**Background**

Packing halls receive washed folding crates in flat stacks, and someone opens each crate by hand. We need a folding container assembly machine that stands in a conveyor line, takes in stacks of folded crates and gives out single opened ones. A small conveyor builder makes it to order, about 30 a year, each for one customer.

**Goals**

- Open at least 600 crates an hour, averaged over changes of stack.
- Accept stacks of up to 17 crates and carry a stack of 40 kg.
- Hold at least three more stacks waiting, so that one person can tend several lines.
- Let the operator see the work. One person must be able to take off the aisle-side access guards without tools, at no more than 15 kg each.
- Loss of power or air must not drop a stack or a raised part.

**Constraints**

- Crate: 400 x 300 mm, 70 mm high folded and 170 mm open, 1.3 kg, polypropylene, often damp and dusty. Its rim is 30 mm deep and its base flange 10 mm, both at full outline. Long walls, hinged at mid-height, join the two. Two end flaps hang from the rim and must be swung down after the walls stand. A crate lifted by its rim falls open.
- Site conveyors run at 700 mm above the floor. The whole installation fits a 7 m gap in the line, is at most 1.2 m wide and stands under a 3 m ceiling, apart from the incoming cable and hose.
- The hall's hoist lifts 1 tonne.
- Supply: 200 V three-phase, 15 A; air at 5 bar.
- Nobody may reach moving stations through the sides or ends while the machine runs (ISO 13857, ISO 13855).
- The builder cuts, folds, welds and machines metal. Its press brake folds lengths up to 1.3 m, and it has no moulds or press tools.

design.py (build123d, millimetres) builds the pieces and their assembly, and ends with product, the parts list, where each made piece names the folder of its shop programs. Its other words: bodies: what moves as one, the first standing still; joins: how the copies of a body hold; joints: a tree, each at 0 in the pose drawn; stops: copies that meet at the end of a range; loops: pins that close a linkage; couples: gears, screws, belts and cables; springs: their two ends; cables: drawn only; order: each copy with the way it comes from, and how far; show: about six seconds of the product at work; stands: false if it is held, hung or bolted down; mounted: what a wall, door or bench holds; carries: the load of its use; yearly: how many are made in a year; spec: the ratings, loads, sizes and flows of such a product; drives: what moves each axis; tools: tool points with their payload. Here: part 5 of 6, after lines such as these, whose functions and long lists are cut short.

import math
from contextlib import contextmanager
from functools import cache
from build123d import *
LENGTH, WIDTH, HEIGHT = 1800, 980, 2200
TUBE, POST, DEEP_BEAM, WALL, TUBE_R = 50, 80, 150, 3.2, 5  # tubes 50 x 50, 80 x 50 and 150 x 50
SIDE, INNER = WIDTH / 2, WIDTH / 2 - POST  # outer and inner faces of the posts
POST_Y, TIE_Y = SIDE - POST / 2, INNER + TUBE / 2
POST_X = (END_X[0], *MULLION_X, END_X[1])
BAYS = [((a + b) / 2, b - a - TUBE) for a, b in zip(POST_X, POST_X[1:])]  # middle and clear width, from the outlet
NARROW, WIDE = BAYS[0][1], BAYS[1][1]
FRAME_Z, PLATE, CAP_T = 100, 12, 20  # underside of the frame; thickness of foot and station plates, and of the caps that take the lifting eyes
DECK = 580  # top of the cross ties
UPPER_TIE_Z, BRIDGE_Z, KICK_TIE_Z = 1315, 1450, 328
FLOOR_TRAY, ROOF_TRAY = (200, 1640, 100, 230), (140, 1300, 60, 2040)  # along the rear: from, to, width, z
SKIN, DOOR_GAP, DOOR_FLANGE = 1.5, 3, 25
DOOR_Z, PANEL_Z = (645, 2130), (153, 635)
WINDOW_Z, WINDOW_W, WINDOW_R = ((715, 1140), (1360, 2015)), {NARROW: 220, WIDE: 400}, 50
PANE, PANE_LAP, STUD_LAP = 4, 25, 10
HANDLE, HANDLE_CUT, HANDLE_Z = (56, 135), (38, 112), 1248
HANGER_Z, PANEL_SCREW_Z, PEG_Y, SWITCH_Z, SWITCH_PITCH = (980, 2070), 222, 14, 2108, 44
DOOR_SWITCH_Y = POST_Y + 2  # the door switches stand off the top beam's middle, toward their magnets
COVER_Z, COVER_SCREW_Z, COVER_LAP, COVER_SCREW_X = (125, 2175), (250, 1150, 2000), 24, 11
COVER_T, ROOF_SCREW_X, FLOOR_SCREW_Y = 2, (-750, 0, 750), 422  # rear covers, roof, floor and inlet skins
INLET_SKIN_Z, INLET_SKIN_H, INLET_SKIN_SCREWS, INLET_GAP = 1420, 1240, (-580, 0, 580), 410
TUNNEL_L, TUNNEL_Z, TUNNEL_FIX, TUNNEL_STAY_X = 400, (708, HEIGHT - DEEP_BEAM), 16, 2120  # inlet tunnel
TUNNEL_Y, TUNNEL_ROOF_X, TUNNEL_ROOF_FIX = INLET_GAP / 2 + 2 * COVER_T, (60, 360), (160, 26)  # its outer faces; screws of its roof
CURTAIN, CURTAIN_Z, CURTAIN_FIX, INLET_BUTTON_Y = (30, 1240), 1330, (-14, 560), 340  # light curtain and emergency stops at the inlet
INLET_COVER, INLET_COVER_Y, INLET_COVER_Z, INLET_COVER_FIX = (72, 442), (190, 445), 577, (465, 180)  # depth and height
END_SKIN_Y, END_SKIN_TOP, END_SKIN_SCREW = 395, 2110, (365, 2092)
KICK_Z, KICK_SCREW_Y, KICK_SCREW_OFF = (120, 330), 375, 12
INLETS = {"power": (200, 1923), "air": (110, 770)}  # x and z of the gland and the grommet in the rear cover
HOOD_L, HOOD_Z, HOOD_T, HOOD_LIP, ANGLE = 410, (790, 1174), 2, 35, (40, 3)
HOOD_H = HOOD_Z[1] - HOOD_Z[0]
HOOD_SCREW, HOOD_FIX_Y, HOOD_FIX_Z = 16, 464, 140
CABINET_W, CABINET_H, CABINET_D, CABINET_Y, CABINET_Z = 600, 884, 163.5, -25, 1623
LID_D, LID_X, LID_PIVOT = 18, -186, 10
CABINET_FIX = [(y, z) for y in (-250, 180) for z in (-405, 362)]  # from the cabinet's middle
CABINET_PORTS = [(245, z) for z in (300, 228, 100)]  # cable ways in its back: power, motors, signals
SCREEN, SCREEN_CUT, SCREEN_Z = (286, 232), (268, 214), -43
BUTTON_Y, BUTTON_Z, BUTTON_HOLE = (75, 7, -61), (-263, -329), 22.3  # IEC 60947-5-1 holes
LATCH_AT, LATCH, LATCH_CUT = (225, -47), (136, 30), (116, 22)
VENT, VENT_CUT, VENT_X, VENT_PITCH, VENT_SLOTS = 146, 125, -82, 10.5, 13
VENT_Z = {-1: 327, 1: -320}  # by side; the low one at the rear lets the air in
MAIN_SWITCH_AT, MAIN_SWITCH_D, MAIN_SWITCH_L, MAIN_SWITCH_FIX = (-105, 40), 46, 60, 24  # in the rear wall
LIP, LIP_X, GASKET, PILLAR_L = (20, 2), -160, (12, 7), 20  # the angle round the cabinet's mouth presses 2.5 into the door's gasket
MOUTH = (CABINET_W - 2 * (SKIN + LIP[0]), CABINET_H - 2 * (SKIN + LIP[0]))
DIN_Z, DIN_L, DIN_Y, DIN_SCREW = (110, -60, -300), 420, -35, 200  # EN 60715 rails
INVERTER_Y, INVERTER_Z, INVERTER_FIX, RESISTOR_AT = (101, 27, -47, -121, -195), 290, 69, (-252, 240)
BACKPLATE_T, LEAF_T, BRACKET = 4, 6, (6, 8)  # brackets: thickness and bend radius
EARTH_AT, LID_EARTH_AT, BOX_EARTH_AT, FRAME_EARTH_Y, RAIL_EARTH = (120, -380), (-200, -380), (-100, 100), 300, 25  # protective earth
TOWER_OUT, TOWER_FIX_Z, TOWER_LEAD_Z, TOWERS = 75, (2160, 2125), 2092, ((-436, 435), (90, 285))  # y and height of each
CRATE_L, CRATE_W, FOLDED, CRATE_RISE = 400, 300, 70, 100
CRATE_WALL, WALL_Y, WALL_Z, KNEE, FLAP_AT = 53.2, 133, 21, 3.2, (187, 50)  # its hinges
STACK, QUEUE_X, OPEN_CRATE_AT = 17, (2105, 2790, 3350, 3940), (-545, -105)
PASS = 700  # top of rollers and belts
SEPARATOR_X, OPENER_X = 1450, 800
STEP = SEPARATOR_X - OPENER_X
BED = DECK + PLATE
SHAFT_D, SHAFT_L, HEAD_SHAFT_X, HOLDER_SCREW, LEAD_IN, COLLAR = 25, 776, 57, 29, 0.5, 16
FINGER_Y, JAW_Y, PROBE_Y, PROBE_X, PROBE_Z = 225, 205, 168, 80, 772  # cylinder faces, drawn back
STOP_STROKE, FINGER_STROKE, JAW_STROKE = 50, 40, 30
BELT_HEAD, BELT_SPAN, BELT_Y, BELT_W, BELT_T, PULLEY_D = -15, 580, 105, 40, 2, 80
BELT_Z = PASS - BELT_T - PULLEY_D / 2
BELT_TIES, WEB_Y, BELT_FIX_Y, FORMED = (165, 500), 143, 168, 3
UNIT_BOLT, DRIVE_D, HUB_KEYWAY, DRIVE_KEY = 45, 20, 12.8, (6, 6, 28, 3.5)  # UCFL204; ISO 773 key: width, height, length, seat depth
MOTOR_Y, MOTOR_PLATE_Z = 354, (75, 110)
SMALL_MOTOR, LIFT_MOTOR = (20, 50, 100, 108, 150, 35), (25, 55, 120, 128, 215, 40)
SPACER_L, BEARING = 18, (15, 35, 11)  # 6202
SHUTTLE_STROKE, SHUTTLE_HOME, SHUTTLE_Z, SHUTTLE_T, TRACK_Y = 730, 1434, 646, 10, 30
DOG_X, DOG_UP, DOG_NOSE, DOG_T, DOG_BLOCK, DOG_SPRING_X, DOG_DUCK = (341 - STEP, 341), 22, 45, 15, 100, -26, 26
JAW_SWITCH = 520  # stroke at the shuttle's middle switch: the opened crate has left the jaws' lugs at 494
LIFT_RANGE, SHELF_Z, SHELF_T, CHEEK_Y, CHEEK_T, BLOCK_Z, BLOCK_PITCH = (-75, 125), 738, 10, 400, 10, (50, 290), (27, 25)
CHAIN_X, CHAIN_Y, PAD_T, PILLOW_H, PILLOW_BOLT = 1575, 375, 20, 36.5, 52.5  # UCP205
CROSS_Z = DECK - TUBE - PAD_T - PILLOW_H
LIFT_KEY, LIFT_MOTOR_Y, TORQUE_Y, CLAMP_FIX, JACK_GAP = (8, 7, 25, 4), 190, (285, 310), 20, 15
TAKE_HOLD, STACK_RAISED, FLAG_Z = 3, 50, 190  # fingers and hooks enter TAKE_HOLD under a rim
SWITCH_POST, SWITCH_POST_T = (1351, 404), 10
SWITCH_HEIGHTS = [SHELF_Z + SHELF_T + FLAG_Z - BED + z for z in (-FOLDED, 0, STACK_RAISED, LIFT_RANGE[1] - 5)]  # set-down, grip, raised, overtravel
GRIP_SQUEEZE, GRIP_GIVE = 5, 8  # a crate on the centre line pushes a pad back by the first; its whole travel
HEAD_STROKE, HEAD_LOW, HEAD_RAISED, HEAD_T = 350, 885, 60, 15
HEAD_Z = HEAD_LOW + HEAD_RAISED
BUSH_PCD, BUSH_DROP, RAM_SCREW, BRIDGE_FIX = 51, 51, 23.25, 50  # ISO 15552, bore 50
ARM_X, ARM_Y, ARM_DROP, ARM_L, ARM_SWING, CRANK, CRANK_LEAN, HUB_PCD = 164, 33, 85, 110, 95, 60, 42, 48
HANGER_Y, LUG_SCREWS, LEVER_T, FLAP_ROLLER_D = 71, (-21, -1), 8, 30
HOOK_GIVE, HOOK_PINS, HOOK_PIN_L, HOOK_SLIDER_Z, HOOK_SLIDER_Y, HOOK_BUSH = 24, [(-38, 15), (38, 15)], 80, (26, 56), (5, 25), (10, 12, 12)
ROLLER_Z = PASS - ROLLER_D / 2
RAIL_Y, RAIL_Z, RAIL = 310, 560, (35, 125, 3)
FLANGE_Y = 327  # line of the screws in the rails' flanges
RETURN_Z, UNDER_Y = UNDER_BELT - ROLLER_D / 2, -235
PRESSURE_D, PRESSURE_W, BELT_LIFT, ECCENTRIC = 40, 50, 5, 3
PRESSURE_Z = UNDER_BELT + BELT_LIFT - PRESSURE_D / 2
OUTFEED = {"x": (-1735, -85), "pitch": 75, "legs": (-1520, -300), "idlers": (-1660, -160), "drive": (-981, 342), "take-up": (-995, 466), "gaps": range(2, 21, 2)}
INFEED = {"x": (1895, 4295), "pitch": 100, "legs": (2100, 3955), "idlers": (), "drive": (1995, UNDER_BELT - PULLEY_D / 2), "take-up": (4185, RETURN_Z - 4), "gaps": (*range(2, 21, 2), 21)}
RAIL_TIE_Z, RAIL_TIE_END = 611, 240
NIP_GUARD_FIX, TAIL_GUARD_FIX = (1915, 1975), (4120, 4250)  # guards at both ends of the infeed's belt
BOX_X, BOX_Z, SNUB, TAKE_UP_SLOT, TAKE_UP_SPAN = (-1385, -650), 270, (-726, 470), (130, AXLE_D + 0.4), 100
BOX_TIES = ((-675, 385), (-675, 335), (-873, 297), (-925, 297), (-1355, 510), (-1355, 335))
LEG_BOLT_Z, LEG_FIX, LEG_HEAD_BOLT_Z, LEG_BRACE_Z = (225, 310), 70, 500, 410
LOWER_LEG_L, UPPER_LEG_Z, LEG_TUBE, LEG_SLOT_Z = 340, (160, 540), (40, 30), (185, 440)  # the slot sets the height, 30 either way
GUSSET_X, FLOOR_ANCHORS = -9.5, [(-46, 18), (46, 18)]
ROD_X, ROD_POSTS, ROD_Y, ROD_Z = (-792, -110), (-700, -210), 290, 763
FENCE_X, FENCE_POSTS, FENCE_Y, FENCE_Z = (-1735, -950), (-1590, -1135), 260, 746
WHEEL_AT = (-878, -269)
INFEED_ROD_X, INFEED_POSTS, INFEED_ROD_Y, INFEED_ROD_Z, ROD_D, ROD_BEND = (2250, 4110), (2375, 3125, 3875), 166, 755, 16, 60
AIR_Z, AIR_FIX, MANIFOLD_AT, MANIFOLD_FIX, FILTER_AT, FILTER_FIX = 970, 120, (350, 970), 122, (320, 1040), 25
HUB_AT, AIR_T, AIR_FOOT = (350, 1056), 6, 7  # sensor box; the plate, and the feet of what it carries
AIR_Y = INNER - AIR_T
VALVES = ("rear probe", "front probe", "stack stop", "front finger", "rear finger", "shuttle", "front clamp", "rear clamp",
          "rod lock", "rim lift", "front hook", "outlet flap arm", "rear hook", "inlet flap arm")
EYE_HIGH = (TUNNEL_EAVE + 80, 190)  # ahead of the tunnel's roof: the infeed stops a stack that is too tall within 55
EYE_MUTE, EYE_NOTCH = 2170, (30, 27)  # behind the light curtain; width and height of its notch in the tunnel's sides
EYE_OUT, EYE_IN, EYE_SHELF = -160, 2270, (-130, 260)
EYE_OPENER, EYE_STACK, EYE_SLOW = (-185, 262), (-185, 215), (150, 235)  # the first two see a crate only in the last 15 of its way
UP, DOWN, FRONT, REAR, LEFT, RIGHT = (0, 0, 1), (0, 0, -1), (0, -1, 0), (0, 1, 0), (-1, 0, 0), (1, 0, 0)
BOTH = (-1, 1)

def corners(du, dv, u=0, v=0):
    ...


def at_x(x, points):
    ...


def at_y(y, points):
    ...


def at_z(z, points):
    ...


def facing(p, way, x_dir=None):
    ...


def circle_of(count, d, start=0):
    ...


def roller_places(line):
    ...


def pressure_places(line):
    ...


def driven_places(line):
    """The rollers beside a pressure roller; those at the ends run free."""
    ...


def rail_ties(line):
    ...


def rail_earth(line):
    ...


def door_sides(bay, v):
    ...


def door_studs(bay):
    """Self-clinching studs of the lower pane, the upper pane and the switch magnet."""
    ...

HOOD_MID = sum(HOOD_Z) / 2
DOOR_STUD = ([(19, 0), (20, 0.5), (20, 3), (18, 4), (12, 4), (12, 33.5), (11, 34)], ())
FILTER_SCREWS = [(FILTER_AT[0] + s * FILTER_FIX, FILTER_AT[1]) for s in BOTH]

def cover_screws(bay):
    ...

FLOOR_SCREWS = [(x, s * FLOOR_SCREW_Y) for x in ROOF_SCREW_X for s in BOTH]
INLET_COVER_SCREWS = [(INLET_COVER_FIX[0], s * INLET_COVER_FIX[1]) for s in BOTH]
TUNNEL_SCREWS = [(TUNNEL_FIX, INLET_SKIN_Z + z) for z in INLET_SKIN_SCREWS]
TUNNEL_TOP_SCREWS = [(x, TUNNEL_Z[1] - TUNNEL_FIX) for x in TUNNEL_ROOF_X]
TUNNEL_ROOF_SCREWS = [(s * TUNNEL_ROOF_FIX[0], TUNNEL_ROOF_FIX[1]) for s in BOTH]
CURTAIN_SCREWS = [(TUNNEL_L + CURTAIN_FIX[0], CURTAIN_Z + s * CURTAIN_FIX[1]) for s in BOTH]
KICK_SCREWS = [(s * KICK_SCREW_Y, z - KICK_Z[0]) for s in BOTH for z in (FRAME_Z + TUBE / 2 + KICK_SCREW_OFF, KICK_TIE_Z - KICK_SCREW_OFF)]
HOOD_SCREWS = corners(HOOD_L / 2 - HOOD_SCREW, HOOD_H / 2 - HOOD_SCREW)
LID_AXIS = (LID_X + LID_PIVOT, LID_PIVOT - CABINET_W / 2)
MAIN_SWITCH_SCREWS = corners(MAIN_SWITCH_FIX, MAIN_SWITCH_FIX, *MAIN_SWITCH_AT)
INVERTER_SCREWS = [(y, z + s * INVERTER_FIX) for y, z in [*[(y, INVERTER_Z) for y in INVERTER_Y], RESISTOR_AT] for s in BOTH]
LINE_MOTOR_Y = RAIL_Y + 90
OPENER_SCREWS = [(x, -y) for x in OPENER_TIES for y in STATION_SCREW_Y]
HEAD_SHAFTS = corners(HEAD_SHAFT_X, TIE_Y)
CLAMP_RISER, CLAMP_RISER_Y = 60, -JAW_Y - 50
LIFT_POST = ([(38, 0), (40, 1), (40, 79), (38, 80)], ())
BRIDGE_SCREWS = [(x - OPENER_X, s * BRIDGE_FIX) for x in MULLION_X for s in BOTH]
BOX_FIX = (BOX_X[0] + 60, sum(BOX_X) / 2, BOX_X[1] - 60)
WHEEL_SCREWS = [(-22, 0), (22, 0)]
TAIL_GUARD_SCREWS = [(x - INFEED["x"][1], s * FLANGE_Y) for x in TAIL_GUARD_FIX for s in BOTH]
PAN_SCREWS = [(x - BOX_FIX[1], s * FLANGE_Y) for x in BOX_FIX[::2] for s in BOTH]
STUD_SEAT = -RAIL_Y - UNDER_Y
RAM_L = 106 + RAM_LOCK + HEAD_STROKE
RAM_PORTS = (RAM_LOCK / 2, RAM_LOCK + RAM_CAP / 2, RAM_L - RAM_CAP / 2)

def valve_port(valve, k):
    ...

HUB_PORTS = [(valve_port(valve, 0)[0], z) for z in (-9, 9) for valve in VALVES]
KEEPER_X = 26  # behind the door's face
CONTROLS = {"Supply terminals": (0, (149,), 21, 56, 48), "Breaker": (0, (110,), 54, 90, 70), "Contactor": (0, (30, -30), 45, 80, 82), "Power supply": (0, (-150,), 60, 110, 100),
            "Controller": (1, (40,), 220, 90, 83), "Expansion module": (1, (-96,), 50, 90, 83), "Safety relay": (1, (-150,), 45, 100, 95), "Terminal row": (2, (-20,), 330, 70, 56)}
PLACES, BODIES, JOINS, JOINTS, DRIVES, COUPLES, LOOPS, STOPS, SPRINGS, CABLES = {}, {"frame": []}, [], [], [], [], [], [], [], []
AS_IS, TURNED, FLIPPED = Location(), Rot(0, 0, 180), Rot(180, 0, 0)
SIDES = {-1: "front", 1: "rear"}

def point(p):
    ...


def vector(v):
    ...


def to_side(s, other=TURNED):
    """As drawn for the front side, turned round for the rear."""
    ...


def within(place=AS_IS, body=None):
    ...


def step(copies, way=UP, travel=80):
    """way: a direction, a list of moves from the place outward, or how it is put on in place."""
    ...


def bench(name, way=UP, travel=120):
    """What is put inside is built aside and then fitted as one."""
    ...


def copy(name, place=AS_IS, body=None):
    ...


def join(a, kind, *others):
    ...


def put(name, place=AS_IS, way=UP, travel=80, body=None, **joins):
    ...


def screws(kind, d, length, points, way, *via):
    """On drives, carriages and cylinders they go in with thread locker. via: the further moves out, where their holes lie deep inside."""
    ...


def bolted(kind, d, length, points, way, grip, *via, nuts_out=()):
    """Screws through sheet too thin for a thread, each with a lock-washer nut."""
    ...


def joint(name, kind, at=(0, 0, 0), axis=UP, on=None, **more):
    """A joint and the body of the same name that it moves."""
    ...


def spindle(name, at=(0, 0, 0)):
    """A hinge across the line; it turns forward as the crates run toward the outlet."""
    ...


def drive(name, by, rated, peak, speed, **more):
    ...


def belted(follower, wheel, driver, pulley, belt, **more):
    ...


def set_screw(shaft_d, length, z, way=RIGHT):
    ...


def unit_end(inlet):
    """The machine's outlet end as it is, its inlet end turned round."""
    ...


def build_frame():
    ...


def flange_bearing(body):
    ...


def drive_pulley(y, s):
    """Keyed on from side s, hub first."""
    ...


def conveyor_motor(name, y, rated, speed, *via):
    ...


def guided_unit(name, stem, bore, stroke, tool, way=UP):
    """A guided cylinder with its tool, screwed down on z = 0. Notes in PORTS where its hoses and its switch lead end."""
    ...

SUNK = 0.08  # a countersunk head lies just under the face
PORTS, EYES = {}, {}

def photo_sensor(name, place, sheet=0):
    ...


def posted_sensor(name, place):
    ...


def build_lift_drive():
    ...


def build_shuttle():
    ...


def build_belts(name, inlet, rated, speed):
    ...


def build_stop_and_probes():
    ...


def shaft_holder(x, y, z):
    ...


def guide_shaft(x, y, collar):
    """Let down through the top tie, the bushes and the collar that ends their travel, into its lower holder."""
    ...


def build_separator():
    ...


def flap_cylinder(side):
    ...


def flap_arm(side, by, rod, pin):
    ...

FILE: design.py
def build_opener():
    with within(Pos(OPENER_X, 0, 0)):
        for s in BOTH:
            with within(to_side(s)):
                with bench("opener plate", [(0, 20, 0), (0, 0, 150)]):
                    put("Clamp riser", (0, CLAMP_RISER_Y, BED + CLAMP_RISER / 2), weld=put("Opener plate", (0, 0, DECK)))
                screws("Cap screw", 8, 20, at_z(BED, OPENER_SCREWS), UP)
                with within(Pos(0, -JAW_Y, BED + CLAMP_RISER)):
                    guided_unit(f"{SIDES[s]} clamp", "Clamp", 25, JAW_STROKE, f"{SIDES[s].capitalize()} clamp jaw")
        for x, y in HEAD_SHAFTS:
            shaft_holder(x, y, BED)
        posted_sensor("crate at opener", EYE_OPENER)
        head = joint("rim lift", "slide", (0, 0, HEAD_Z), range=[-HEAD_RAISED, HEAD_STROKE - HEAD_RAISED])
        with bench("opening head", FRONT, 1000), within(Pos(0, 0, HEAD_Z), head):
            put("Head plate")
            step([copy("Head bush", (x, y, HEAD_T)) for x, y in HEAD_SHAFTS])
            screws("Cap screw", 5, 16, [(x + u, y + v, HEAD_T + 3) for x, y in HEAD_SHAFTS for u, v in circle_of(4, BUSH_PCD, 45)], UP)
            put("Lift post", (0, 0, HEAD_T))
            screws("Cap screw", 12, 35, [(0, 0, 0)], DOWN)
            put("Floating joint", (0, 0, HEAD_T + LIFT_POST[0][-1][1]))
            linkages = {}
            for s, end in zip(BOTH, ("inlet", "outlet")):
                with within(to_side(s)):
                    linkages[s] = (end, *flap_cylinder(end))
            for s in BOTH:
                with within(to_side(s)):
                    flap_arm(*linkages[s])
            for s in BOTH:
                with within(to_side(s) * Location((0, -JAW_Y, 0), (0, 180, 0))):
                    guided_unit(f"{SIDES[s]} hook", "Small", 20, JAW_STROKE, "Rim hook")
        for x, y in HEAD_SHAFTS:
            guide_shaft(x, y, HEAD_LOW + HEAD_T - BUSH_DROP - COLLAR)
        put("Bridge plate", (0, 0, BRIDGE_Z), LEFT, 1200)
        screws("Cap screw", 8, 20, at_z(BRIDGE_Z - PLATE, BRIDGE_SCREWS), DOWN)
        with bench("rim cylinder", UP, 1150):
            rod_z = BRIDGE_Z + HEAD_RAISED - HEAD_STROKE
            by = [copy("Rim cylinder", (0, 0, BRIDGE_Z)), copy("Rim cylinder rod", (0, 0, rod_z), head)]
            step(by)
            put("Ram nut", (0, 0, rod_z - 45), DOWN, body=head)
        screws("Cap screw", 8, 25, at_z(BRIDGE_Z - PLATE, corners(RAM_SCREW, RAM_SCREW)), DOWN)
        drive(head, by, 825, 990, 400, brake=True)  # it lifts by pulling; 980 N downward


def build_air_panel():
    with bench("air panel", FRONT, 100):
        put("Air plate", (0, INNER, AIR_Z))
        for name, (x, z), fix in (("Valve manifold", MANIFOLD_AT, MANIFOLD_FIX), ("Sensor box", HUB_AT, MANIFOLD_FIX)):
            put(name, (x, AIR_Y, z), FRONT)
            screws("Cap screw", 5, 12, [(x + s * fix, AIR_Y - AIR_FOOT, z) for s in BOTH], FRONT)
    screws("Cap screw", 6, 20, [(x, AIR_Y, AIR_Z + s * AIR_FIX) for x in POST_X[:2] for s in BOTH], FRONT)


# ---------------------------------------------------------------- cabinet, hood and guards
def on_studs(points, way, name, place, grip, nuts="Small washer nut"):
    """Lays a piece over studs and runs the nuts down."""
    put(name, place, way)
    step([copy(nuts, facing(tuple(Vector(p) + Vector(way) * grip), way)) for p in points], way, 15)


def clinch(name, sheet, points, way):
    studs = [copy(name, facing(p, way)) for p in points]
    step(studs, -Vector(way))
    for stud in studs:
        join(stud, "press", sheet)


def earth_point(sheet, p, thickness, way, tail):
    clinch("Earth stud", sheet, [Vector(p) - Vector(way) * thickness], way)
    on_studs([p], way, "Earth lug", facing(p, way, tail), 1, "Earth washer nut")


def panel_unit(name, place, sheet):
    backed = name == "Emergency stop"
    with within(place):
        if backed:
            put("Backing disc")
        put(name, (0, 0, 1 if backed else 0))
        put("Button ring", facing((0, 0, -sheet), DOWN), DOWN)


BACKPLATE_X = -2 * SKIN - PILLAR_L - BACKPLATE_T  # its face
OPERATORS = [(name, y, z) for names, z in zip((("Key switch", "Start button", "Reset button"), ("Selector switch", "Stop button", "Emergency stop")), BUTTON_Z) for name, y in zip(names, BUTTON_Y)]


FRAME_EARTH = (TUBE, FRAME_EARTH_Y, CABINET_Z + CABINET_FIX[0][1])


def build_cabinet():
    with within(facing(FRAME_EARTH, RIGHT, FRONT)):
        put("Earth lug")
        screws("Cap screw", 5, 10, [(0, 0, 1)], UP)
    with within(Pos(0, CABINET_Y, CABINET_Z)):
        skin = put("End skin", way=LEFT)
        screws("Button screw", 6, 16, [(-SKIN, s * END_SKIN_SCREW[0] - CABINET_Y, END_SKIN_SCREW[1] - CABINET_Z) for s in BOTH], LEFT)
        leaf_z = CABINET_H / 2 - SKIN
        with bench("cabinet", LEFT):
            box = put("Cabinet", (-SKIN, 0, 0))
            put("Latch keeper", (LID_X + KEEPER_X, CABINET_W / 2 - SKIN, LATCH_AT[1]), LEFT, weld=box)
            for s in BOTH:
                put("Long lip", facing((LIP_X, s * MOUTH[0] / 2, 0), LEFT, (0, 0, s)), LEFT, weld=box)
                lip = put("Short lip", facing((LIP_X, 0, s * MOUTH[1] / 2), LEFT, (0, -s, 0)), LEFT, weld=box)
                put("Hinge leaf", (*LID_AXIS, s * (leaf_z - LEAF_T / 2)), LEFT, weld=lip)
            earth_point(box, (BOX_EARTH_AT[0] - SKIN, BOX_EARTH_AT[1], -leaf_z), SKIN, UP, RIGHT)
        for p in at_x(-2 * SKIN, CABINET_PORTS):
            put("Cabinet grommet", facing(p, LEFT), LEFT, 200, snap=skin)
        step([copy("Backplate pillar", facing(p, LEFT)) for p in at_x(-2 * SKIN, CABINET_FIX)], LEFT, 200)  # they screw the cabinet to the frame
        with within(Pos(BACKPLATE_X, 0, 0)):
            with bench("backplate", LEFT, 200):
                earth_point(put("Backplate", (BACKPLATE_T, 0, 0)), (0, *EARTH_AT), BACKPLATE_T, LEFT, FRONT)
                rails = [put("Mounting rail", (0, DIN_Y, z), LEFT) for z in DIN_Z]
                screws("Button screw", 4, 6, [(-1, DIN_Y + s * DIN_SCREW, z) for z in DIN_Z for s in BOTH], LEFT)
                for name, (rail, ys, *_) in CONTROLS.items():
                    for y in ys:
                        put(name, (-7.5, y, DIN_Z[rail]), LEFT, snap=rails[rail])
                step([copy("Inverter", (0, y, INVERTER_Z)) for y in INVERTER_Y], LEFT)
                put("Braking resistor", (0, *RESISTOR_AT), LEFT)
                screws("Cap screw", 4, 8, at_x(-4, INVERTER_SCREWS), LEFT)
            screws("Cap screw", 8, 16, at_x(0, CABINET_FIX), LEFT)
        with within(Pos(-SKIN, 0, 0)):
            for s, z in VENT_Z.items():
                put("Louvre", facing((VENT_X, s * CABINET_W / 2, z), (0, s, 0)), (0, s, 0), snap=box)
            put("Main switch", facing(*at_y(CABINET_W / 2, [MAIN_SWITCH_AT]), REAR), REAR)
            bolted("Cap screw", 4, 12, at_y(CABINET_W / 2 + FORMED, MAIN_SWITCH_SCREWS), REAR, FORMED + SKIN, nuts_out=[(0, -MAIN_SWITCH_L, 0), (-200, 0, 0)])
        lid = joint("cabinet door", "hinge", (*LID_AXIS, leaf_z), range=[0, 99], after={"cabinet latch": 90})
        with bench("cabinet door", [(0, -17, 0), (-200, 0, 0)]), within(Pos(LID_X, 0, 0), lid):
            sheet = put("Cabinet door")
            earth_point(sheet, (SKIN, *LID_EARTH_AT), SKIN, RIGHT, REAR)
            put("Door gasket", (SKIN, 0, 0), RIGHT, glue=sheet)
            with within(Pos(0, 0, SCREEN_Z)):
                panel = put("Touch panel", way=LEFT)
                put("Touch screen", way=LEFT, glue=panel)  # it comes bonded into the bought panel
                put("Touch panel clamp", way=RIGHT, clamp=panel)
            for name, y, z in OPERATORS:
                panel_unit(name, facing((0, y, z), LEFT, UP), SKIN)
            with within(Pos(0, *LATCH_AT)):
                latch = put("Latch", way=LEFT)
                put("Latch clamp", way=RIGHT)
                cam = put("Latch cam", way=RIGHT, body="cabinet latch")
                joint("cabinet latch", "hinge", (10, 0, 0), RIGHT, range=[0, 90], holds_by=[latch, cam])
        for s in BOTH:
            put("Hinge pin", facing((*LID_AXIS, s * leaf_z), (0, 0, s)), (0, 0, s), 20)


def build_hood_and_towers():
    with within(Pos(-HOOD_L / 2, 0, HOOD_MID)):
        with bench("hood", LEFT, 500):
            top = put("Hood top", (0, 0, HOOD_H / 2))
            for s in BOTH:
                corner = to_side(s, FLIPPED) * Pos(-HOOD_L / 2, SKIN - SIDE, 0)
                put("Hood mouth angle", corner, DOWN, weld=top)
                put("Hood root angle", Rot(0, 180, 0) * corner, DOWN, weld=top)
        screws("Cap screw", 6, 20, at_x(HOOD_L / 2 - ANGLE[1], corners(HOOD_FIX_Y, HOOD_FIX_Z)), LEFT)
        for s in BOTH:
            put("Hood side", (0, s * (SIDE - SKIN / 2), 0), (0, s, 0))
            bolted("Button screw", 6, 12, at_y(s * SIDE, HOOD_SCREWS), (0, s, 0), SKIN + ANGLE[1])
    for x, way in ((0, LEFT), (TUBE, RIGHT)):
        put("Post grommet", facing((x, TOWERS[0][0], TOWER_LEAD_Z), way), [Vector(way) * 20, (0, -100, 0)], snap="Front outlet post-1")
    for inlet, (y, height) in enumerate(TOWERS):
        with within(Pos(0, y, HEIGHT) * unit_end(inlet)):
            put("Tower bracket", way=LEFT)
            screws("Cap screw", 6, 20, [(-BRACKET[0], 0, z - HEIGHT) for z in TOWER_FIX_Z], LEFT)
            tiers = (("Short tower" if inlet else "Tall tower", 0), ("Green lamp", height - 92), ("Red lamp", height - 50), ("Tower cap", height - 8))
            step([copy(name, (-TOWER_OUT, 0, z)) for name, z in tiers])
            put("Tower nut", facing((-TOWER_OUT, 0, -BRACKET[0]), DOWN), DOWN, 20)


def build_guards():
    for inlet in (False, True):
        with within(unit_end(inlet) * Pos(0, 0, KICK_Z[0])):
            put("Kick panel", way=LEFT)
            screws("Button screw", 6, 16, at_x(-SKIN, KICK_SCREWS), LEFT)
    with within(Pos(LENGTH / 2, 0, HEIGHT)):
        put("Roof")
        screws("Button screw", 6, 16, [(x, s * POST_Y, COVER_T) for x in ROOF_SCREW_X for s in BOTH], UP)
    with within(Pos(LENGTH / 2, 0, FRAME_Z)):
        put("Floor sheet", way=[(0, 0, -50), (-LENGTH, 0, 0)])
        screws("Bolt", 6, 16, at_z(-COVER_T, FLOOR_SCREWS), DOWN)
    for s in BOTH:
        with within(Pos(LENGTH, 0, INLET_SKIN_Z) * to_side(s, FLIPPED)):
            with bench("inlet skin", RIGHT):
                put("Inlet skin")
                panel_unit("Emergency stop", facing((COVER_T, INLET_BUTTON_Y, 0), RIGHT), COVER_T)
            screws("Button screw", 6, 16, [(COVER_T, POST_Y, z) for z in INLET_SKIN_SCREWS], RIGHT)
        with within(Pos(LENGTH, 0, INLET_COVER_Z) * to_side(s, FLIPPED)):
            put("Inlet cover", way=RIGHT, travel=120)
            screws("Button screw", 6, 16, at_x(SKIN, INLET_COVER_SCREWS), RIGHT)
    for x, bay in BAYS:
        size, pair = "Narrow" if bay == NARROW else "Wide", [s * SWITCH_PITCH / 2 for s in BOTH]
        with bench("rear cover", REAR):
            cover = put(f"{size} cover", (x, SIDE, COVER_Z[0]))
            if bay == NARROW:  # the air is set and locked off from outside
                put("Air unit", Pos(FILTER_AT[0], SIDE + COVER_T, FILTER_AT[1]) * TURNED, REAR)
                bolted("Cap screw", 5, 16, at_y(SIDE + COVER_T + AIR_FOOT, FILTER_SCREWS), REAR, AIR_FOOT + COVER_T)
        with within(Pos(x, SIDE, COVER_Z[0])):
            screws("Button screw", 6, 16, at_y(COVER_T, cover_screws(bay)), REAR)
        if bay == NARROW:
            power, air = at_y(SIDE + COVER_T, INLETS.values())
            put("Inlet grommet", facing(air, REAR), REAR, snap=cover)
            with within(facing(power, REAR)):
                put("Cable gland")
                put("Gland locknut", facing((0, 0, -COVER_T), DOWN), DOWN, 20)
        put("Door switch", (x, -DOOR_SWITCH_Y, HEIGHT - TUBE), FRONT)
        screws("Cap screw", 4, 16, [(x + u, -DOOR_SWITCH_Y, HEIGHT - TUBE - 4) for u in pair], DOWN)
        with within(Pos(x, -SIDE, 0)):
            put(f"{size} panel", (0, 0, PANEL_Z[0]), FRONT)
            screws("Button screw", 5, 10, at_y(0, door_sides(bay, PANEL_SCREW_Z)), FRONT)
            pegs = [put("Door peg", p) for p in at_z(PANEL_Z[1], door_sides(bay, PEG_Y))]
            screws("Cap screw", 5, 25, at_z(PANEL_Z[1] + 14, door_sides(bay, PEG_Y)), UP)
            with bench("door", [(0, 0, 16), (0, -80, 0)]):  # it is lifted off its pegs and hangers
                sheet = put(f"{size} door", (0, 0, DOOR_Z[0]), rests=pegs)
                for s in BOTH:
                    put("Door edge", (s * (bay / 2 - DOOR_GAP - 2), SKIN, DOOR_Z[0]), REAR, weld=sheet)
                clinch("Pane stud", sheet, at_y(0, sum(door_studs(bay), [])), REAR)
                held = [(f"{size} {row} pane", facing((0, SKIN, sum(WINDOW_Z[k]) / 2), REAR)) for k, row in enumerate(("lower", "upper"))] + [("Door magnet", (0, SKIN, SWITCH_Z))]
                for (name, place), studs in zip(held, door_studs(bay)):
                    on_studs(at_y(SKIN, studs), REAR, name, place, PANE)
                for p in at_y(0, door_sides(bay, HANDLE_Z)):
                    put("Handle", p, FRONT, snap=sheet)
                clinch("Hanger stud", sheet, at_y(0, door_sides(bay, HANGER_Z[1])), REAR)
                step([copy("Door stud", facing(p, FRONT)) for z in HANGER_Z for p in at_y(SKIN + DOOR_STUD[0][-1][1], door_sides(bay, z))], REAR)
                screws("Button screw", 5, 10, at_y(0, door_sides(bay, HANGER_Z[0])), FRONT)


# ---------------------------------------------------------------- roller conveyors
def conveyor_stand(x):
    bolts = (*LEG_BOLT_Z, LEG_HEAD_BOLT_Z)
    with within(Pos(x, 0, 0)), bench("conveyor stand", FRONT, 900):
        brace = put("Leg brace", (0, 0, LEG_BRACE_Z))
        for s in BOTH:
            with within(to_side(s) * Pos(0, -RAIL_Y - RAIL[0], 0)):
                leg = put("Upper leg", (0, FORMED + LEG_TUBE[1] / 2, 0), FRONT, weld=brace)
                put("Leg head", (0, 0, RAIL_Z), FRONT, weld=leg)
                put("Leg gusset", (GUSSET_X, FORMED + LEG_TUBE[1], LEG_BRACE_Z - 15), LEFT, weld=[leg, brace])
                with bench("lower leg", FRONT):
                    put("Leg foot", way=DOWN, weld=put("Lower leg"))
                screws("Bolt", 10, 45, [(0, 0, z) for z in bolts], FRONT)
                for name, y in (("Leg washer", 0), ("Nut", 2)):
                    step([copy(name, facing((0, FORMED + LEG_TUBE[1] + y, z), REAR)) for z in bolts], REAR, 20)
    step([copy("Floor anchor", (x + u, s * (RAIL_Y + RAIL[0] - v), 0)) for s in BOTH for u, v in FLOOR_ANCHORS], UP, 100)


def take_up(s, plate, x, z):
    with within(Pos(x, s * (RAIL_Y + FORMED + 13), z + 14)):
        for e in BOTH:
            put("Take up lug", (e * TAKE_UP_SPAN, 0, 0), (0, s, 0), weld=plate)
        put("Take up block", way=(0, s, 0))
        screws("Bolt", 10, 220, [(TAKE_UP_SPAN + 3, 0, 0)], RIGHT)
        put("Lock nut", facing((-TAKE_UP_SPAN - 3, 0, 0), LEFT), LEFT)  # only snug: the screw turns to move the block


def drive_box_side(s, x, z):
    take_up(s, put(f"{SIDES[s].capitalize()} box side", (x, s * RAIL_Y, z), DOWN), x, z)
    bolted("Cap screw", 6, 16, [(u, s * FLANGE_Y, RAIL_Z - FORMED) for u in BOX_FIX], DOWN, FORMED + RAIL[2])


def build_conveyor(end, line, rated, speed):
    boxed, at_drive = line is OUTFEED, Pos(line["drive"][0], 0, line["drive"][1])
    name = spindle(end, at_drive.position)
    ties = [(x, RAIL_TIE_Z) for x in rail_ties(line)] + list(BOX_TIES) * boxed
    seats = {s: at_drive * facing((0, s * RAIL_Y, 0), (0, -s, 0)) for s in BOTH}

    def side(s):
        with bench("side rail", (0, s, 0)):
            rail = put(f"{SIDES[s].capitalize()} {end} rail", (sum(line["x"]) / 2, s * RAIL_Y, RAIL_Z))
            if boxed:
                drive_box_side(s, *line["take-up"])
            else:
                take_up(s, rail, *line["take-up"])
            if s < 0:
                for k, x in enumerate(pressure_places(line), 1):
                    with within(facing((x, UNDER_Y, PRESSURE_Z), REAR)):
                        body = spindle(f"{end} pressure roller {k}")
                        wheel = copy("Pressure roller", body=body)
                        step([wheel, copy("Pressure stud")])
                        put("Stud nut", facing((ECCENTRIC, 0, STUD_SEAT - RAIL[2]), DOWN), DOWN, 40)
                    belted(body, wheel, name, pulley, f"{end.capitalize()} belt-1")
            else:
                with within(facing((rail_earth(line), FLANGE_Y, RAIL_Z), DOWN, FRONT)):
                    put("Earth lug")
                    bolted("Cap screw", 5, 10, [(0, 0, 1)], UP, 1 + RAIL[2])
            with within(seats[s]):
                flange_bearing(name)
        bolted("Cap screw", 6, 16, [(x + e * LEG_FIX, s * FLANGE_Y, RAIL_Z - FORMED) for x in line["legs"] for e in BOTH], DOWN, FORMED + RAIL[2])

    def tie_bolts(s):
        screws("Bolt", 8, 16, at_y(s * (RAIL_Y + FORMED), ties), (0, s, 0))

    for x in line["legs"]:
        conveyor_stand(x)
    side(1)
    with within(at_drive):
        with bench("conveyor shaft", FRONT, 250), within(body=name):
            put("Conveyor shaft")
            pulley = drive_pulley(UNDER_Y, -1)
        mounts = [(s * SMALL_MOTOR[5], SMALL_MOTOR[5]) for s in BOTH]
        step([copy("Motor spacer", facing(p, REAR)) for p in at_y(RAIL_Y + FORMED, mounts)], REAR)
        conveyor_motor(name, LINE_MOTOR_Y, rated, speed, (70, 0, 0), (0, -200, 0))
        screws("Cap screw", 8, 50, at_y(RAIL_Y, mounts), FRONT)
    step([copy("Rail tie", p) for p in at_y(0, ties)], FRONT)
    tie_bolts(1)
    wheels = [(x, RETURN_Z, False) for x in line["idlers"]] + [(*SNUB, True)] * boxed + [(*line["take-up"], boxed)] + [(x, ROLLER_Z, True) for x in roller_places(line)]
    for k, (x, z, outside) in enumerate(wheels, 1):
        roller, place = spindle(f"{end} roller {k}", (x, 0, z)), facing((x, 0, z), REAR)
        tube_copy = copy("Roller", place, roller)
        step([tube_copy, copy("Roller axle", place)], FRONT)
        if z != ROLLER_Z or x in driven_places(line):
            belted(roller, tube_copy, name, pulley, f"{end.capitalize()} belt-1", crossed=outside)
    side(-1)
    tie_bolts(-1)
    put(f"{end.capitalize()} belt", at_drive * Pos(0, UNDER_Y, 0), "threaded")
    for seat in seats.values():
        with within(seat, name):
            set_screw(DRIVE_D, 5, 29.3)
    if boxed:
        with within(Pos(BOX_FIX[1], 0, BOX_Z)):
            put("Box pan", way=DOWN, travel=230)
            for k, s in enumerate(BOTH):
                bolted("Bolt", 6, 12, at_z(-SKIN, PAN_SCREWS[k::2]), DOWN, SKIN + FORMED, nuts_out=[(0, s * 100, 0)])
    else:
        seats = [(x, -FLANGE_Y) for x in NIP_GUARD_FIX]
        step([copy("Spacer", p) for p in at_z(RAIL_Z - SPACER_L, seats)], DOWN)
        put("Nip guard", at_drive, [(0, 0, -220), (0, -350, 0)])
        bolted("Bolt", 6, 35, at_z(RAIL_Z - SPACER_L - FORMED, seats), DOWN, FORMED + SPACER_L + RAIL[2])
        with within(Pos(line["x"][1], 0, RAIL_Z)):
            put("Tail guard", way=DOWN, travel=120)
            for k, s in enumerate(BOTH):
                bolted("Bolt", 6, 12, at_z(-SKIN, TAIL_GUARD_SCREWS[k::2]), DOWN, SKIN + RAIL[2], nuts_out=[(0, s * 100, 0)])


def build_guides():
    top = RAIL_Z + RAIL[1]
    guides = [(s, "Guide rod", (ROD_X[0], s * ROD_Y, ROD_Z), "Rod post", ROD_POSTS) for s in BOTH] + [(-1, "Guide fence", (FENCE_X[0], -FENCE_Y, FENCE_Z), "Fence post", FENCE_POSTS)]
    guides += [(s, "Infeed rod", Pos(INFEED_ROD_X[0], s * INFEED_ROD_Y, INFEED_ROD_Z) * to_side(-s, FLIPPED), "Infeed post", INFEED_POSTS) for s in BOTH]
    for s, rail, start, post, xs in guides:
        with bench("side guide", (0, s, 0), 250):
            guide = put(rail, start)
            for x in xs:
                put(post, Pos(x, s * FLANGE_Y, top) * to_side(s), (0, s, 0), weld=guide)
        screws("Cap screw", 6, 12, [(x, s * FLANGE_Y, top - RAIL[2]) for x in xs], DOWN)
    with within(Pos(WHEEL_AT[0], -FLANGE_Y, top)):
        put("Wheel pad")
        put("Wheel arm", (0, 0, 20))
        bolted("Sunk screw", 6, 40, at_z(28 - SUNK, WHEEL_SCREWS), UP, 28 + RAIL[2] - SUNK)
    with within(Pos(*WHEEL_AT, top + 28)):
        put("Guide wheel", (0, 0, 0.1), body=joint("guide wheel", "hinge", (0, 0, 10)))
        put("Wheel screw")
    photo_sensor("outlet full", Pos(EYE_OUT, -FLANGE_Y, top) * TURNED, RAIL[2])
    photo_sensor("stack waiting", Pos(EYE_IN, FLANGE_Y, top), RAIL[2])
    photo_sensor("stack in tunnel", Pos(EYE_MUTE, FLANGE_Y, top), RAIL[2])


def build_tunnel():
    with within(Pos(LENGTH, 0, 0)):
        for s, curtain in zip(BOTH, ("Curtain emitter", "Curtain receiver")):
            inward, foot = (0, -s, 0), Vector(TUNNEL_STAY_X - LENGTH, s * FLANGE_Y, RAIL_Z + RAIL[1])
            with bench("tunnel side", [(0, 0, 100), (500, 0, 0)]):
                sheet = put("Tunnel side", (0, s * (TUNNEL_Y - COVER_T / 2), 0))
                put("Tunnel stay", Pos(foot) * to_side(s), (0, s, 0), weld=sheet)
                put(curtain, Pos(TUNNEL_L, s * TUNNEL_Y, CURTAIN_Z) * to_side(-s, FLIPPED), (0, s, 0))
                put("Tunnel strip", Pos(0, s * (TUNNEL_Y - COVER_T), CURTAIN_Z) * to_side(-s, FLIPPED), inward)
                bolted("Button screw", 6, 16, at_y(s * (TUNNEL_Y - 2 * COVER_T), CURTAIN_SCREWS), inward, 2 * COVER_T + FORMED)
            bolted("Button screw", 6, 12, at_y(s * INLET_GAP / 2, TUNNEL_SCREWS), inward, 2 * COVER_T)
            screws("Cap screw", 6, 12, [foot - Vector(0, 0, RAIL[2])], DOWN)
        with bench("tunnel roof", RIGHT, 450), within(Pos(0, 0, TUNNEL_Z[1])):
            put("Tunnel roof")
            photo_sensor("overheight", Pos(*EYE_HIGH) * Rot(0, 180, 0), COVER_T)
        screws("Button screw", 6, 16, [(COVER_T, y, TUNNEL_Z[1] + z) for y, z in TUNNEL_ROOF_SCREWS], RIGHT)
        for s in BOTH:
            bolted("Button screw", 6, 12, at_y(s * (TUNNEL_Y + COVER_T), TUNNEL_TOP_SCREWS), (0, s, 0), 2 * COVER_T)


def dogs(angle):
    return {j["name"]: angle for j in JOINTS if j["name"].endswith("dog")}


def load_crates():
    """The crates only lie on the belts and rollers."""
    with within(Pos(SEPARATOR_X, 0, PASS)):
        base = joint("crate", "slide", axis=LEFT, range=[0, 2 * STEP], loose=True, after={**dogs(DOG_DUCK), "stack lift": STACK_RAISED})
        parts = [copy("Crate base", body=base)]
        for s in BOTH:
            with within(to_side(s)):
                foot, top = (0, -WALL_Y, WALL_Z), (0, -WALL_Y, WALL_Z + 2 * KNEE)
                lower = joint(f"{SIDES[s]} lower wall", "hinge", foot, RIGHT, base, slack=True)
                upper = joint(f"{SIDES[s]} upper wall", "hinge", (0, CRATE_WALL - WALL_Y, WALL_Z + KNEE), LEFT, lower, slack=True)
                if s < 0:
                    parts.append(copy("Crate rim", body=joint("crate rim", "hinge", top, RIGHT, upper, slack=True)))
                hinge = (FLAP_AT[0], 0, FLAP_AT[1])
                flap = joint(f"crate flap {(s + 3) // 2}", "hinge", hinge, FRONT, "crate rim", slack=True)
                parts += [copy("Crate lower wall", foot, lower), copy("Crate upper wall", top, upper), copy("Crate flap", hinge, flap)]
        with bench("stack", [(0, 0, 20), (2900, 0, 0)]):
            step(parts)
            put("Short stack", (0, 0, FOLDED), body=joint("stack", "slide", (0, 0, FOLDED), range=[-FOLDED, LIFT_RANGE[1]], loose=True, after={base: STEP}))
    for k, x in enumerate(QUEUE_X, 1):
        put("Short stack" if k == 3 else "Full stack", (x, 0, PASS), [(0, 0, 20), (2500, 0, 0)], body=joint(f"waiting stack {k}", "slide", (x, 0, PASS), RIGHT, range=[0, 100], loose=True))
    put("Open crate", (*OPEN_CRATE_AT, PASS), UP, 100, joint("open crate", "slide", (*OPEN_CRATE_AT, PASS), (-0.92, 0.39, 0), range=[0, 600], loose=True))


build_frame()
build_lift_drive()

build_shuttle()
build_belts("outlet belts", False, 10, 300)
build_belts("inlet belts", True, 15, 250)
build_stop_and_probes()
build_separator()
build_opener()
build_air_panel()
build_cabinet()
build_hood_and_towers()
build_guards()
build_conveyor("outfeed", OUTFEED, 10, 300)
build_conveyor("infeed", INFEED, 20, 188)
build_guides()
build_tunnel()
load_crates()


# ================================================================ hoses and cables
HOSE, LEAD, CORD, EARTH = "#2f7fd0 plastic", "grey plastic", "black rubber", "#9cc030 plastic"
LANE, TRAY_LEVEL, ROOF_LEVEL, OVER_KICK = 7, FLOOR_TRAY[3] + 8, ROOF_TRAY[3] + 8, KICK_TIE_Z + 40
PANEL_FACE, DROP_Y, LOOP_Z = AIR_Y - 43, 340, 975  # the ports of the air panel, the line on which its hoses drop, the lift's end of its loops


def run(d, start, moves, end=(0, 0, 0), shift=(0, 0, 0), body="frame"):
    """Square moves with bends of 3.5 d. A move is (axis, value), or an axis alone, which goes to the end's value."""
    radius, corner = 3.5 * d, [Vector(start)]
    for move in moves:
        k, here = "xyz".index(move[0]), list(corner[-1])
        here[k] = move[1] + shift[k] if len(move) > 1 else list(end)[k]
        corner.append(Vector(*here))
    corner = [p for k, p in enumerate(corner) if not 0 < k < len(corner) - 2 or (corner[k + 1] - p).length >= 2 * radius]  # small steps are taken on the slant
    ways = [(q - p).normalized() for p, q in zip(corner, corner[1:])]
    stations = [(corner[0], ways[0]), *[s for p, a, b in zip(corner[1:], ways, ways[1:]) for s in ((p - a * radius, a), (p + b * radius, b))], (corner[-1], ways[-1])]
    return [[body, point(p), vector(way)] for k, (p, way) in enumerate(stations) if k == 0 or (p - stations[k - 1][0]).length > 0.5]


def cable(d, finish, *runs):
    CABLES.append({"d": d, "finish": finish, "through": [p for r in runs for p in run(d, *r)]})


def lead(d, start, moves, end, finish=LEAD):
    cable(d, finish, (start, moves, end))


def socket(k):
    return (HUB_AT[0] + HUB_PORTS[k][0], PANEL_FACE, HUB_AT[1] + HUB_PORTS[k][1])


def air_lines(valve, moves, loop=None, hose=6):
    """Two hoses from a valve, and the switch lead from the socket above it, side by side to the cylinder."""
    starts = [(MANIFOLD_AT[0] + x, PANEL_FACE, MANIFOLD_AT[1] + z) for x, z in (valve_port(valve, 0), valve_port(valve, 1))] + [socket(VALVES.index(valve))]
    for k, (start, end, d, finish) in enumerate(zip(starts, PORTS[valve], (hose, hose, 4), (HOSE, HOSE, LEAD))):
        shift = (k * LANE, -k * LANE, k * LANE)
        runs = [(start, [("y", DROP_Y - 3.5 * (hose - 6)), *moves], end, shift)]
        if loop:
            body, top, onward = loop
            runs.append((Vector(top) + Vector(shift), onward, end, shift, body))
        cable(d, finish, *runs)


def pipe_air():
    port_y, port_z = SIDE + COVER_T + 40, FILTER_AT[1] - 45
    x, z = INLETS["air"]
    lead(12, (FILTER_AT[0] + 160, SIDE + 200, 6), ["y", "z", "x"], (FILTER_AT[0] + 75, port_y, port_z), HOSE)
    lead(10, (FILTER_AT[0] - 75, port_y, port_z), [("x", x + 3), ("z", z), "y", "z", "x"], (MANIFOLD_AT[0] - MANIFOLD_FIX + 8, AIR_Y - 25, port_z), HOSE)
    ram = [(OPENER_X, 46, BRIDGE_Z + z) for z in RAM_PORTS]
    PORTS.update({"rod lock": ram[:1], "rim lift": [*ram[1:], (OPENER_X, 30, BRIDGE_Z + RAM_L / 2)]})
    lead(4, socket(VALVES.index("rod lock")), [("y", DROP_Y - LANE), ("z", 807), ("x", 647), "z", "x", "y"], (OPENER_X, 30, BRIDGE_Z + RAM_L / 2 - 30))  # its middle switch
    air_lines("rear probe", [("z", 860), "y", "x", "z"])
    air_lines("front probe", [("z", 500), ("x", 185), ("y", -300), ("z", 860), "y", "x", "z"])
    air_lines("stack stop", [("z", TRAY_LEVEL), ("x", 1720), ("z", OVER_KICK), "y", ("x", 1940), "z", "x"])
    air_lines("shuttle", [("z", 505), ("x", 470), "y", ("x", 550), "z", "x"])
    air_lines("front clamp", [("z", 480), ("x", 565), "y", ("z", 745), "x", "z"])
    air_lines("rear clamp", [("z", 745), ("x", 660), "y", "x", "z"])
    air_lines("rod lock", [("z", 800), ("x", 640), "z", "x", "y"])
    air_lines("rim lift", [("z", 810), ("x", 615), "z", "x", "y"], hose=8)
    for k, s in enumerate(BOTH, 1):
        air_lines(f"{SIDES[s]} finger", [("z", TRAY_LEVEL + k * LANE), ("x", 1086), ("z", 300 + k * LANE), ("y", s * 230), ("z", 1000)],
                  ("stack lift", (1220, s * 230, LOOP_Z), [("z", 920), ("x", SEPARATOR_X - 110), "y", "x", "z"]))
    to_hook, to_flap = [("z", HEAD_Z - 104), "x", "y", "z"], ["z", "x", "y"]
    for k, (valve, y, onward) in enumerate(zip(VALVES[-4:], (-134, -110, 134, 110), (to_hook, to_flap) * 2)):
        air_lines(valve, [("z", 880), ("y", 285 - k * LANE), ("z", 1020 + k * LANE), ("y", y + LANE), ("x", 504), ("z", 1150)],
                  ("rim lift", (OPENER_X - LANE, y + LANE, HEAD_Z + 70), onward))


def wire_sensors():
    spare = iter(range(len(VALVES), 2 * len(VALVES)))

    def sensor(moves, end, loop=(), finish=LEAD):
        cable(4, finish, (socket(next(spare)), [("y", DROP_Y - 3 * LANE), *moves], end), *loop)

    for k, z in enumerate(SWITCH_HEIGHTS):
        sensor([("z", TRAY_LEVEL + 5 * k), ("x", 1170 - 5 * k), "y", "z", "x"], (SWITCH_POST[0] - SWITCH_POST_T - 22, SWITCH_POST[1], BED + z))
    sensor([("z", TRAY_LEVEL + 15), ("x", 1100), ("z", 295), ("y", 245), ("z", 1000)], EYES["last crate"],
           [((1220, 245, LOOP_Z), ["z", ("y", 290), "x", "y"], EYES["last crate"], (0, 0, 0), "stack lift")])
    sensor([("z", TRAY_LEVEL + 20), ("x", 1690), "z", "x", "y"], EYES["stack coming"])
    sensor([("z", TRAY_LEVEL + 10), ("x", 1200), ("z", BED + 20), ("y", 260), ("x", 1297), ("y", 194), "z", "x", "y"], EYES["stack in place"])
    sensor([("z", 495), ("x", 530), ("y", -72), "z", "x", "y"], (SHUTTLE_HOME - JAW_SWITCH, -TRACK_Y - 26, BED + 20))
    sensor([("z", TRAY_LEVEL + 25), ("x", 1705), ("z", OVER_KICK), ("y", 150), ("x", 1930), ("z", RAIL_Z - 10), ("y", 240), ("x", 2310), ("y", 370), "z", "x", "y"], EYES["stack waiting"])
    sensor(["z", "x", "y"], EYES["crate at opener"])
    sensor([("z", OVER_KICK), ("x", -100), ("y", -290), ("z", RAIL_Z - 25), ("x", -560), ("y", -348), ("z", RAIL_Z + 35), "x", "z", "y"], EYES["outlet full"], finish=CORD)
    sensor([("z", TRAY_LEVEL + 30), ("x", 1698), ("z", OVER_KICK), ("y", 143), ("x", 1930), ("z", RAIL_Z - 17), ("y", 240), ("x", 2225), ("y", 370), "z", "x", "y"], EYES["stack in tunnel"])


def terminal(name, side, dy=0, k=0, deep=18):
    """A point on the upper (side 1) or lower (side -1) terminals of a unit on the mounting rails."""
    rail, ys, _, height, _ = CONTROLS[name]
    return (BACKPLATE_X - 7.5 - deep, CABINET_Y + ys[k] + dy, CABINET_Z + DIN_Z[rail] + side * height / 2)


def inverter(k, side, dy=0, deep=60):
    return (BACKPLATE_X - deep, CABINET_Y + INVERTER_Y[k] + dy, CABINET_Z + INVERTER_Z + side * 60)


def wire_power():
    port_y, (power_z, motor_z, _) = CABINET_Y + CABINET_PORTS[0][0], [CABINET_Z + z for _, z in CABINET_PORTS]
    x, z = INLETS["power"]
    lead(12, (x, SIDE + 200, 6), [("y", SIDE + 80), ("z", power_z), ("y", port_y), "x", "y", "z"], terminal("Supply terminals", 1, deep=24), CORD)
    poles = [(MAIN_SWITCH_AT[0] - SKIN, CABINET_Y + CABINET_W / 2 - MAIN_SWITCH_L, CABINET_Z + MAIN_SWITCH_AT[1] + s * 12) for s in BOTH]
    lead(6, terminal("Supply terminals", -1, 4, deep=20), ["z", "x", "y"], poles[0], CORD)
    lead(6, poles[1], [("y", 172), ("z", 1825), "x", "y", "z"], terminal("Breaker", 1, deep=10), CORD)
    lead(3, terminal("Supply terminals", -1, -6, deep=6), [("z", 1640), ("y", 140), ("z", 1270), "y", "z"], terminal("Terminal row", -1, 155, deep=6), EARTH)
    lead(6, terminal("Breaker", -1, -12), [("z", 1660), "y", "z"], terminal("Contactor", -1), CORD)
    lead(6, terminal("Breaker", -1, 12, deep=34), [("z", 1650), "y", "z"], terminal("Power supply", -1, 18, deep=34), CORD)
    lead(6, terminal("Contactor", 1), [("z", 1797), "y", "z"], terminal("Contactor", 1, k=1), CORD)
    lead(6, terminal("Contactor", -1, 0, 1, 14), [("z", 1628), ("y", 160), ("z", 2020), "y", "z"], inverter(0, 1, 8, 21.5), CORD)
    for k in range(1, len(INVERTER_Y)):
        lead(6, inverter(k - 1, 1, -8, 21.5), [("z", 2010), "y", "z"], inverter(k, 1, 8, 21.5), CORD)
    lead(5, inverter(4, -1, 0, 20), [("z", 1830), ("y", -240), ("z", 1770), "y", "z"], (BACKPLATE_X - 20, CABINET_Y + RESISTOR_AT[0], CABINET_Z + RESISTOR_AT[1] - 60), CORD)
    box = SMALL_MOTOR[3] / 2 + 26, SMALL_MOTOR[1] + 95  # a terminal box from its motor's shaft
    lift = Vector(CHAIN_X + LIFT_MOTOR[3] / 2 + 12, LIFT_MOTOR_Y, CROSS_Z - LIFT_MOTOR[1] - 130)
    motors = [([("x", 110), "y", "z", "x"], (BELT_HEAD + box[0], -MOTOR_Y, BELT_Z - box[1])),
              ([("x", 90), ("z", OVER_KICK), ("x", -80), ("z", 4), ("x", -820), "z", "x"], (OUTFEED["drive"][0] + box[0], 391, OUTFEED["drive"][1] - box[1])),
              ([("x", 1690), "z", "x"], (LENGTH - BELT_HEAD - box[0], MOTOR_Y + 28, BELT_Z - box[1])),
              ([("x", 1715), ("z", OVER_KICK), ("y", 175), ("x", 1850), ("z", 305), "y", ("x", 2130), "z", "x"], (INFEED["drive"][0] + box[0], 373, INFEED["drive"][1] - box[1])),
              (["x", "y", "z"], lift), (["x", "y", "z"], lift + Vector(9, -15, 0))]
    for k, ((moves, end), (dy, dz)) in enumerate(zip(motors, circle_of(6, 22))):
        lead(8, inverter(min(k, 4), -1, 0, 56 + 9 * k), [("z", 1808), ("y", port_y + dy), ("z", motor_z + dz), ("x", 90 + 9 * k), ("y", 400 - 9 * k), ("x", 535), ("z", TRAY_LEVEL), *moves], end, CORD)


def wire_controls():
    port_y, port_z = CABINET_Y + CABINET_PORTS[2][0], CABINET_Z + CABINET_PORTS[2][1]
    top = AIR_Y - 15
    under_beam = HEIGHT - DEEP_BEAM - 5
    rail_lug = lambda line: (rail_earth(line), FLANGE_Y - 18, RAIL_Z - 2)
    to_inlet = lambda k, y: [("y", 358 + LANE * k), ("z", ROOF_LEVEL), ("x", 1720 - LANE * k), ("z", 2110), ("y", y), ("z", under_beam)]
    front = lambda z: [("y", -390), ("z", z)]
    outside = [(8, [("y", top), ("x", 440), ("z", 1165), ("x", 515), "z", "x"], (MANIFOLD_AT[0] + MANIFOLD_FIX - 8, top, MANIFOLD_AT[1] + 30)),
               (8, ["y", "x", "z"], (HUB_AT[0], top, HUB_AT[1] + 20)),
               (4, [("y", 360), ("z", INLETS["air"][1]), ("x", INLETS["air"][0] - 5), "y", ("z", FILTER_AT[1] + 60), "x", "z"], (FILTER_AT[0] - 55, SIDE + COVER_T + 36, FILTER_AT[1] + 15)),
               *[(4, [*front(SWITCH_Z + 5 * k), "x", "y"], (x, 10 - DOOR_SWITCH_Y, SWITCH_Z + 5 * k)) for k, (x, _) in enumerate(BAYS)],
               (4, [*to_inlet(0, 250), "x", "z", "y"], EYES["overheight"]),
               *[(5, [*to_inlet(k, s * (TUNNEL_Y + 15)), "x", "z"], (LENGTH + TUNNEL_L + 15, s * (TUNNEL_Y + 15), CURTAIN_Z + CURTAIN[1] / 2)) for k, s in enumerate(BOTH, 1)],
               *[(5, [*to_inlet(k, s * INLET_BUTTON_Y)[:-1], "z", "x"], (LENGTH + COVER_T - 45, s * INLET_BUTTON_Y, INLET_SKIN_Z)) for k, s in enumerate(BOTH, 3)],
               (5, ["y", ("z", TOWER_LEAD_Z), "x", "z"], (-TOWER_OUT, TOWERS[0][0], HEIGHT + TOWERS[0][1] - 8)),
               (5, [*to_inlet(5, 270), ("x", 1830), ("z", TOWER_LEAD_Z), "y", "x", "z"],
                (LENGTH + TOWER_OUT, TOWERS[1][0], HEIGHT + TOWERS[1][1] - 8)),
               (3, [("y", 255), "z", "x", "y"], Vector(FRAME_EARTH) + Vector(2, -18, 0)),
               (3, [("y", 270), ("z", OVER_KICK + 12), "x", "z", "y"], rail_lug(OUTFEED)),
               (3, [("y", 270), ("z", TRAY_LEVEL), ("y", 315), ("x", 1742), ("z", OVER_KICK + 12), ("y", 165), "x", ("y", 270), "z", "y"], rail_lug(INFEED))]
    for k, ((d, moves, end), (dy, dz)) in enumerate(zip(outside, circle_of(len(outside), 38))):
        start = terminal("Terminal row", 1, 150 - 12 * k)
        lead(d, start, [("z", start[2] + 35 + 7 * k), ("y", port_y + dy), ("z", port_z + dz), ("x", 62 + 4 * k), *moves], end, EARTH if d == 3 else LEAD)
    lead(8, terminal("Controller", -1, -60), ["z"], terminal("Terminal row", 1))
    lead(6, terminal("Safety relay", -1), ["z"], terminal("Terminal row", 1))
    lead(4, terminal("Power supply", -1, -10), ["z"], terminal("Safety relay", 1))
    lead(4, terminal("Power supply", -1, 8, deep=44), [("z", 1640), "y", "z"], terminal("Controller", 1, -95, deep=44))
    lead(4, terminal("Power supply", -1, -20, deep=10), [("z", 1645), ("y", -225), ("z", 1260), "y", "z"], terminal("Terminal row", -1, -140, deep=10))
    for k in range(2):
        lead(4, terminal("Safety relay", 1, 15, deep=50 - 5 * k), [("z", 1632), "y", "z"], terminal("Contactor", -1, 15, k))
    lead(6, terminal("Expansion module", -1), ["z"], terminal("Terminal row", 1))
    lead(4, terminal("Controller", 1, -104, deep=8), [("z", 1628), "y", "z"], terminal("Expansion module", 1, deep=8))
    for k in range(len(INVERTER_Y)):
        lead(4, terminal("Controller", 1, 100, deep=30 + 5 * k), [("z", 1635), ("y", 150), ("z", 1995), "y", "z"], inverter(k, 1, 20))
    lug = (BACKPLATE_X - 2, CABINET_Y + EARTH_AT[0] - 18, CABINET_Z + EARTH_AT[1])
    lead(3, terminal("Terminal row", -1, 60, deep=6), ["z", "x", "y"], lug, EARTH)
    lug = (BOX_EARTH_AT[0] - SKIN + 18, CABINET_Y + BOX_EARTH_AT[1], CABINET_Z - CABINET_H / 2 + SKIN + 2)
    lead(3, terminal("Terminal row", -1, 120, deep=20), ["z", "x"], lug, EARTH)
    # the door's loom hangs in a loop beside the hinge
    loom = [(4, (LID_X + 46 - (name == "Emergency stop"), CABINET_Y + y, CABINET_Z + z), [("x", LID_X + 62)], terminal("Terminal row", -1, 12 * k - 110), LEAD) for k, (name, y, z) in enumerate(OPERATORS)]
    loom += [(4, (LID_X + 46, CABINET_Y - 100, CABINET_Z + SCREEN_Z - 95), [("x", LID_X + 62)], terminal("Terminal row", -1, -30), LEAD),
             (3, (LID_X + SKIN + 2, CABINET_Y + LID_EARTH_AT[0] + 18, CABINET_Z + LID_EARTH_AT[1]), [("y", -225), ("x", LID_X + 62)], terminal("Terminal row", -1, 45), EARTH)]
    for k, (d, start, moves, end, finish) in enumerate(loom):
        shift = (0, 5 * k, 0)
        cable(d, finish, (start, [*moves, ("y", -295), ("z", 1540)], end, shift, "cabinet door"), ((end[0], 5 * k - 275, 1440), [("z", 1215 + 5 * k), "y", "z"], end))


pipe_air()
wire_sensors()
wire_power()
wire_controls()

# ================================================================ one working cycle
def both(name, value):
    return {f"{side} {name}": value for side in SIDES.values()}


def unfolding(angle, give=0):
    a = math.radians(angle)
    rise = 2 * (CRATE_WALL * math.sin(a) + KNEE * math.cos(a) - KNEE)
    return {"rim lift": round(rise + TAKE_HOLD + give - HEAD_RAISED, 1), **both("hook give", give), "crate rim": angle, **both("lower wall", angle), **both("upper wall", 2 * angle)}


def arms(angle):
    return {"inlet flap arm": angle, "outlet flap arm": angle}


def pressing(angle):
    """The arms, and the flaps as far as their rollers have pushed them."""
    a = math.radians(angle)
    inward = FLAP_AT[0] - ARM_X + ARM_L * math.cos(a)
    below = PASS + FLAP_AT[1] - HEAD_LOW - TAKE_HOLD - HOOK_GIVE / 2 + ARM_DROP + ARM_L * math.sin(a)
    flap = round(math.degrees(math.atan2(below, inward) + math.asin((FLAP_ROLLER_D / 2 + 3) / math.hypot(below, inward))), 1)
    return {**arms(angle), "crate flap 1": flap, "crate flap 2": flap}


def pushing(stroke):
    return {"shuttle": stroke, "crate": stroke - RUN_UP}


def gripping(squeeze):
    return {**both("finger", FINGER_STROKE - GRIP_SQUEEZE + squeeze), **both("finger pad", squeeze)}


def carrying(height):
    return {"stack lift": height, "stack": height - TAKE_HOLD}


RUN_UP, PROBE_TOUCH = SHUTTLE_STROKE - STEP, 18.5  # a probe that runs on to its end has found a wall that gives
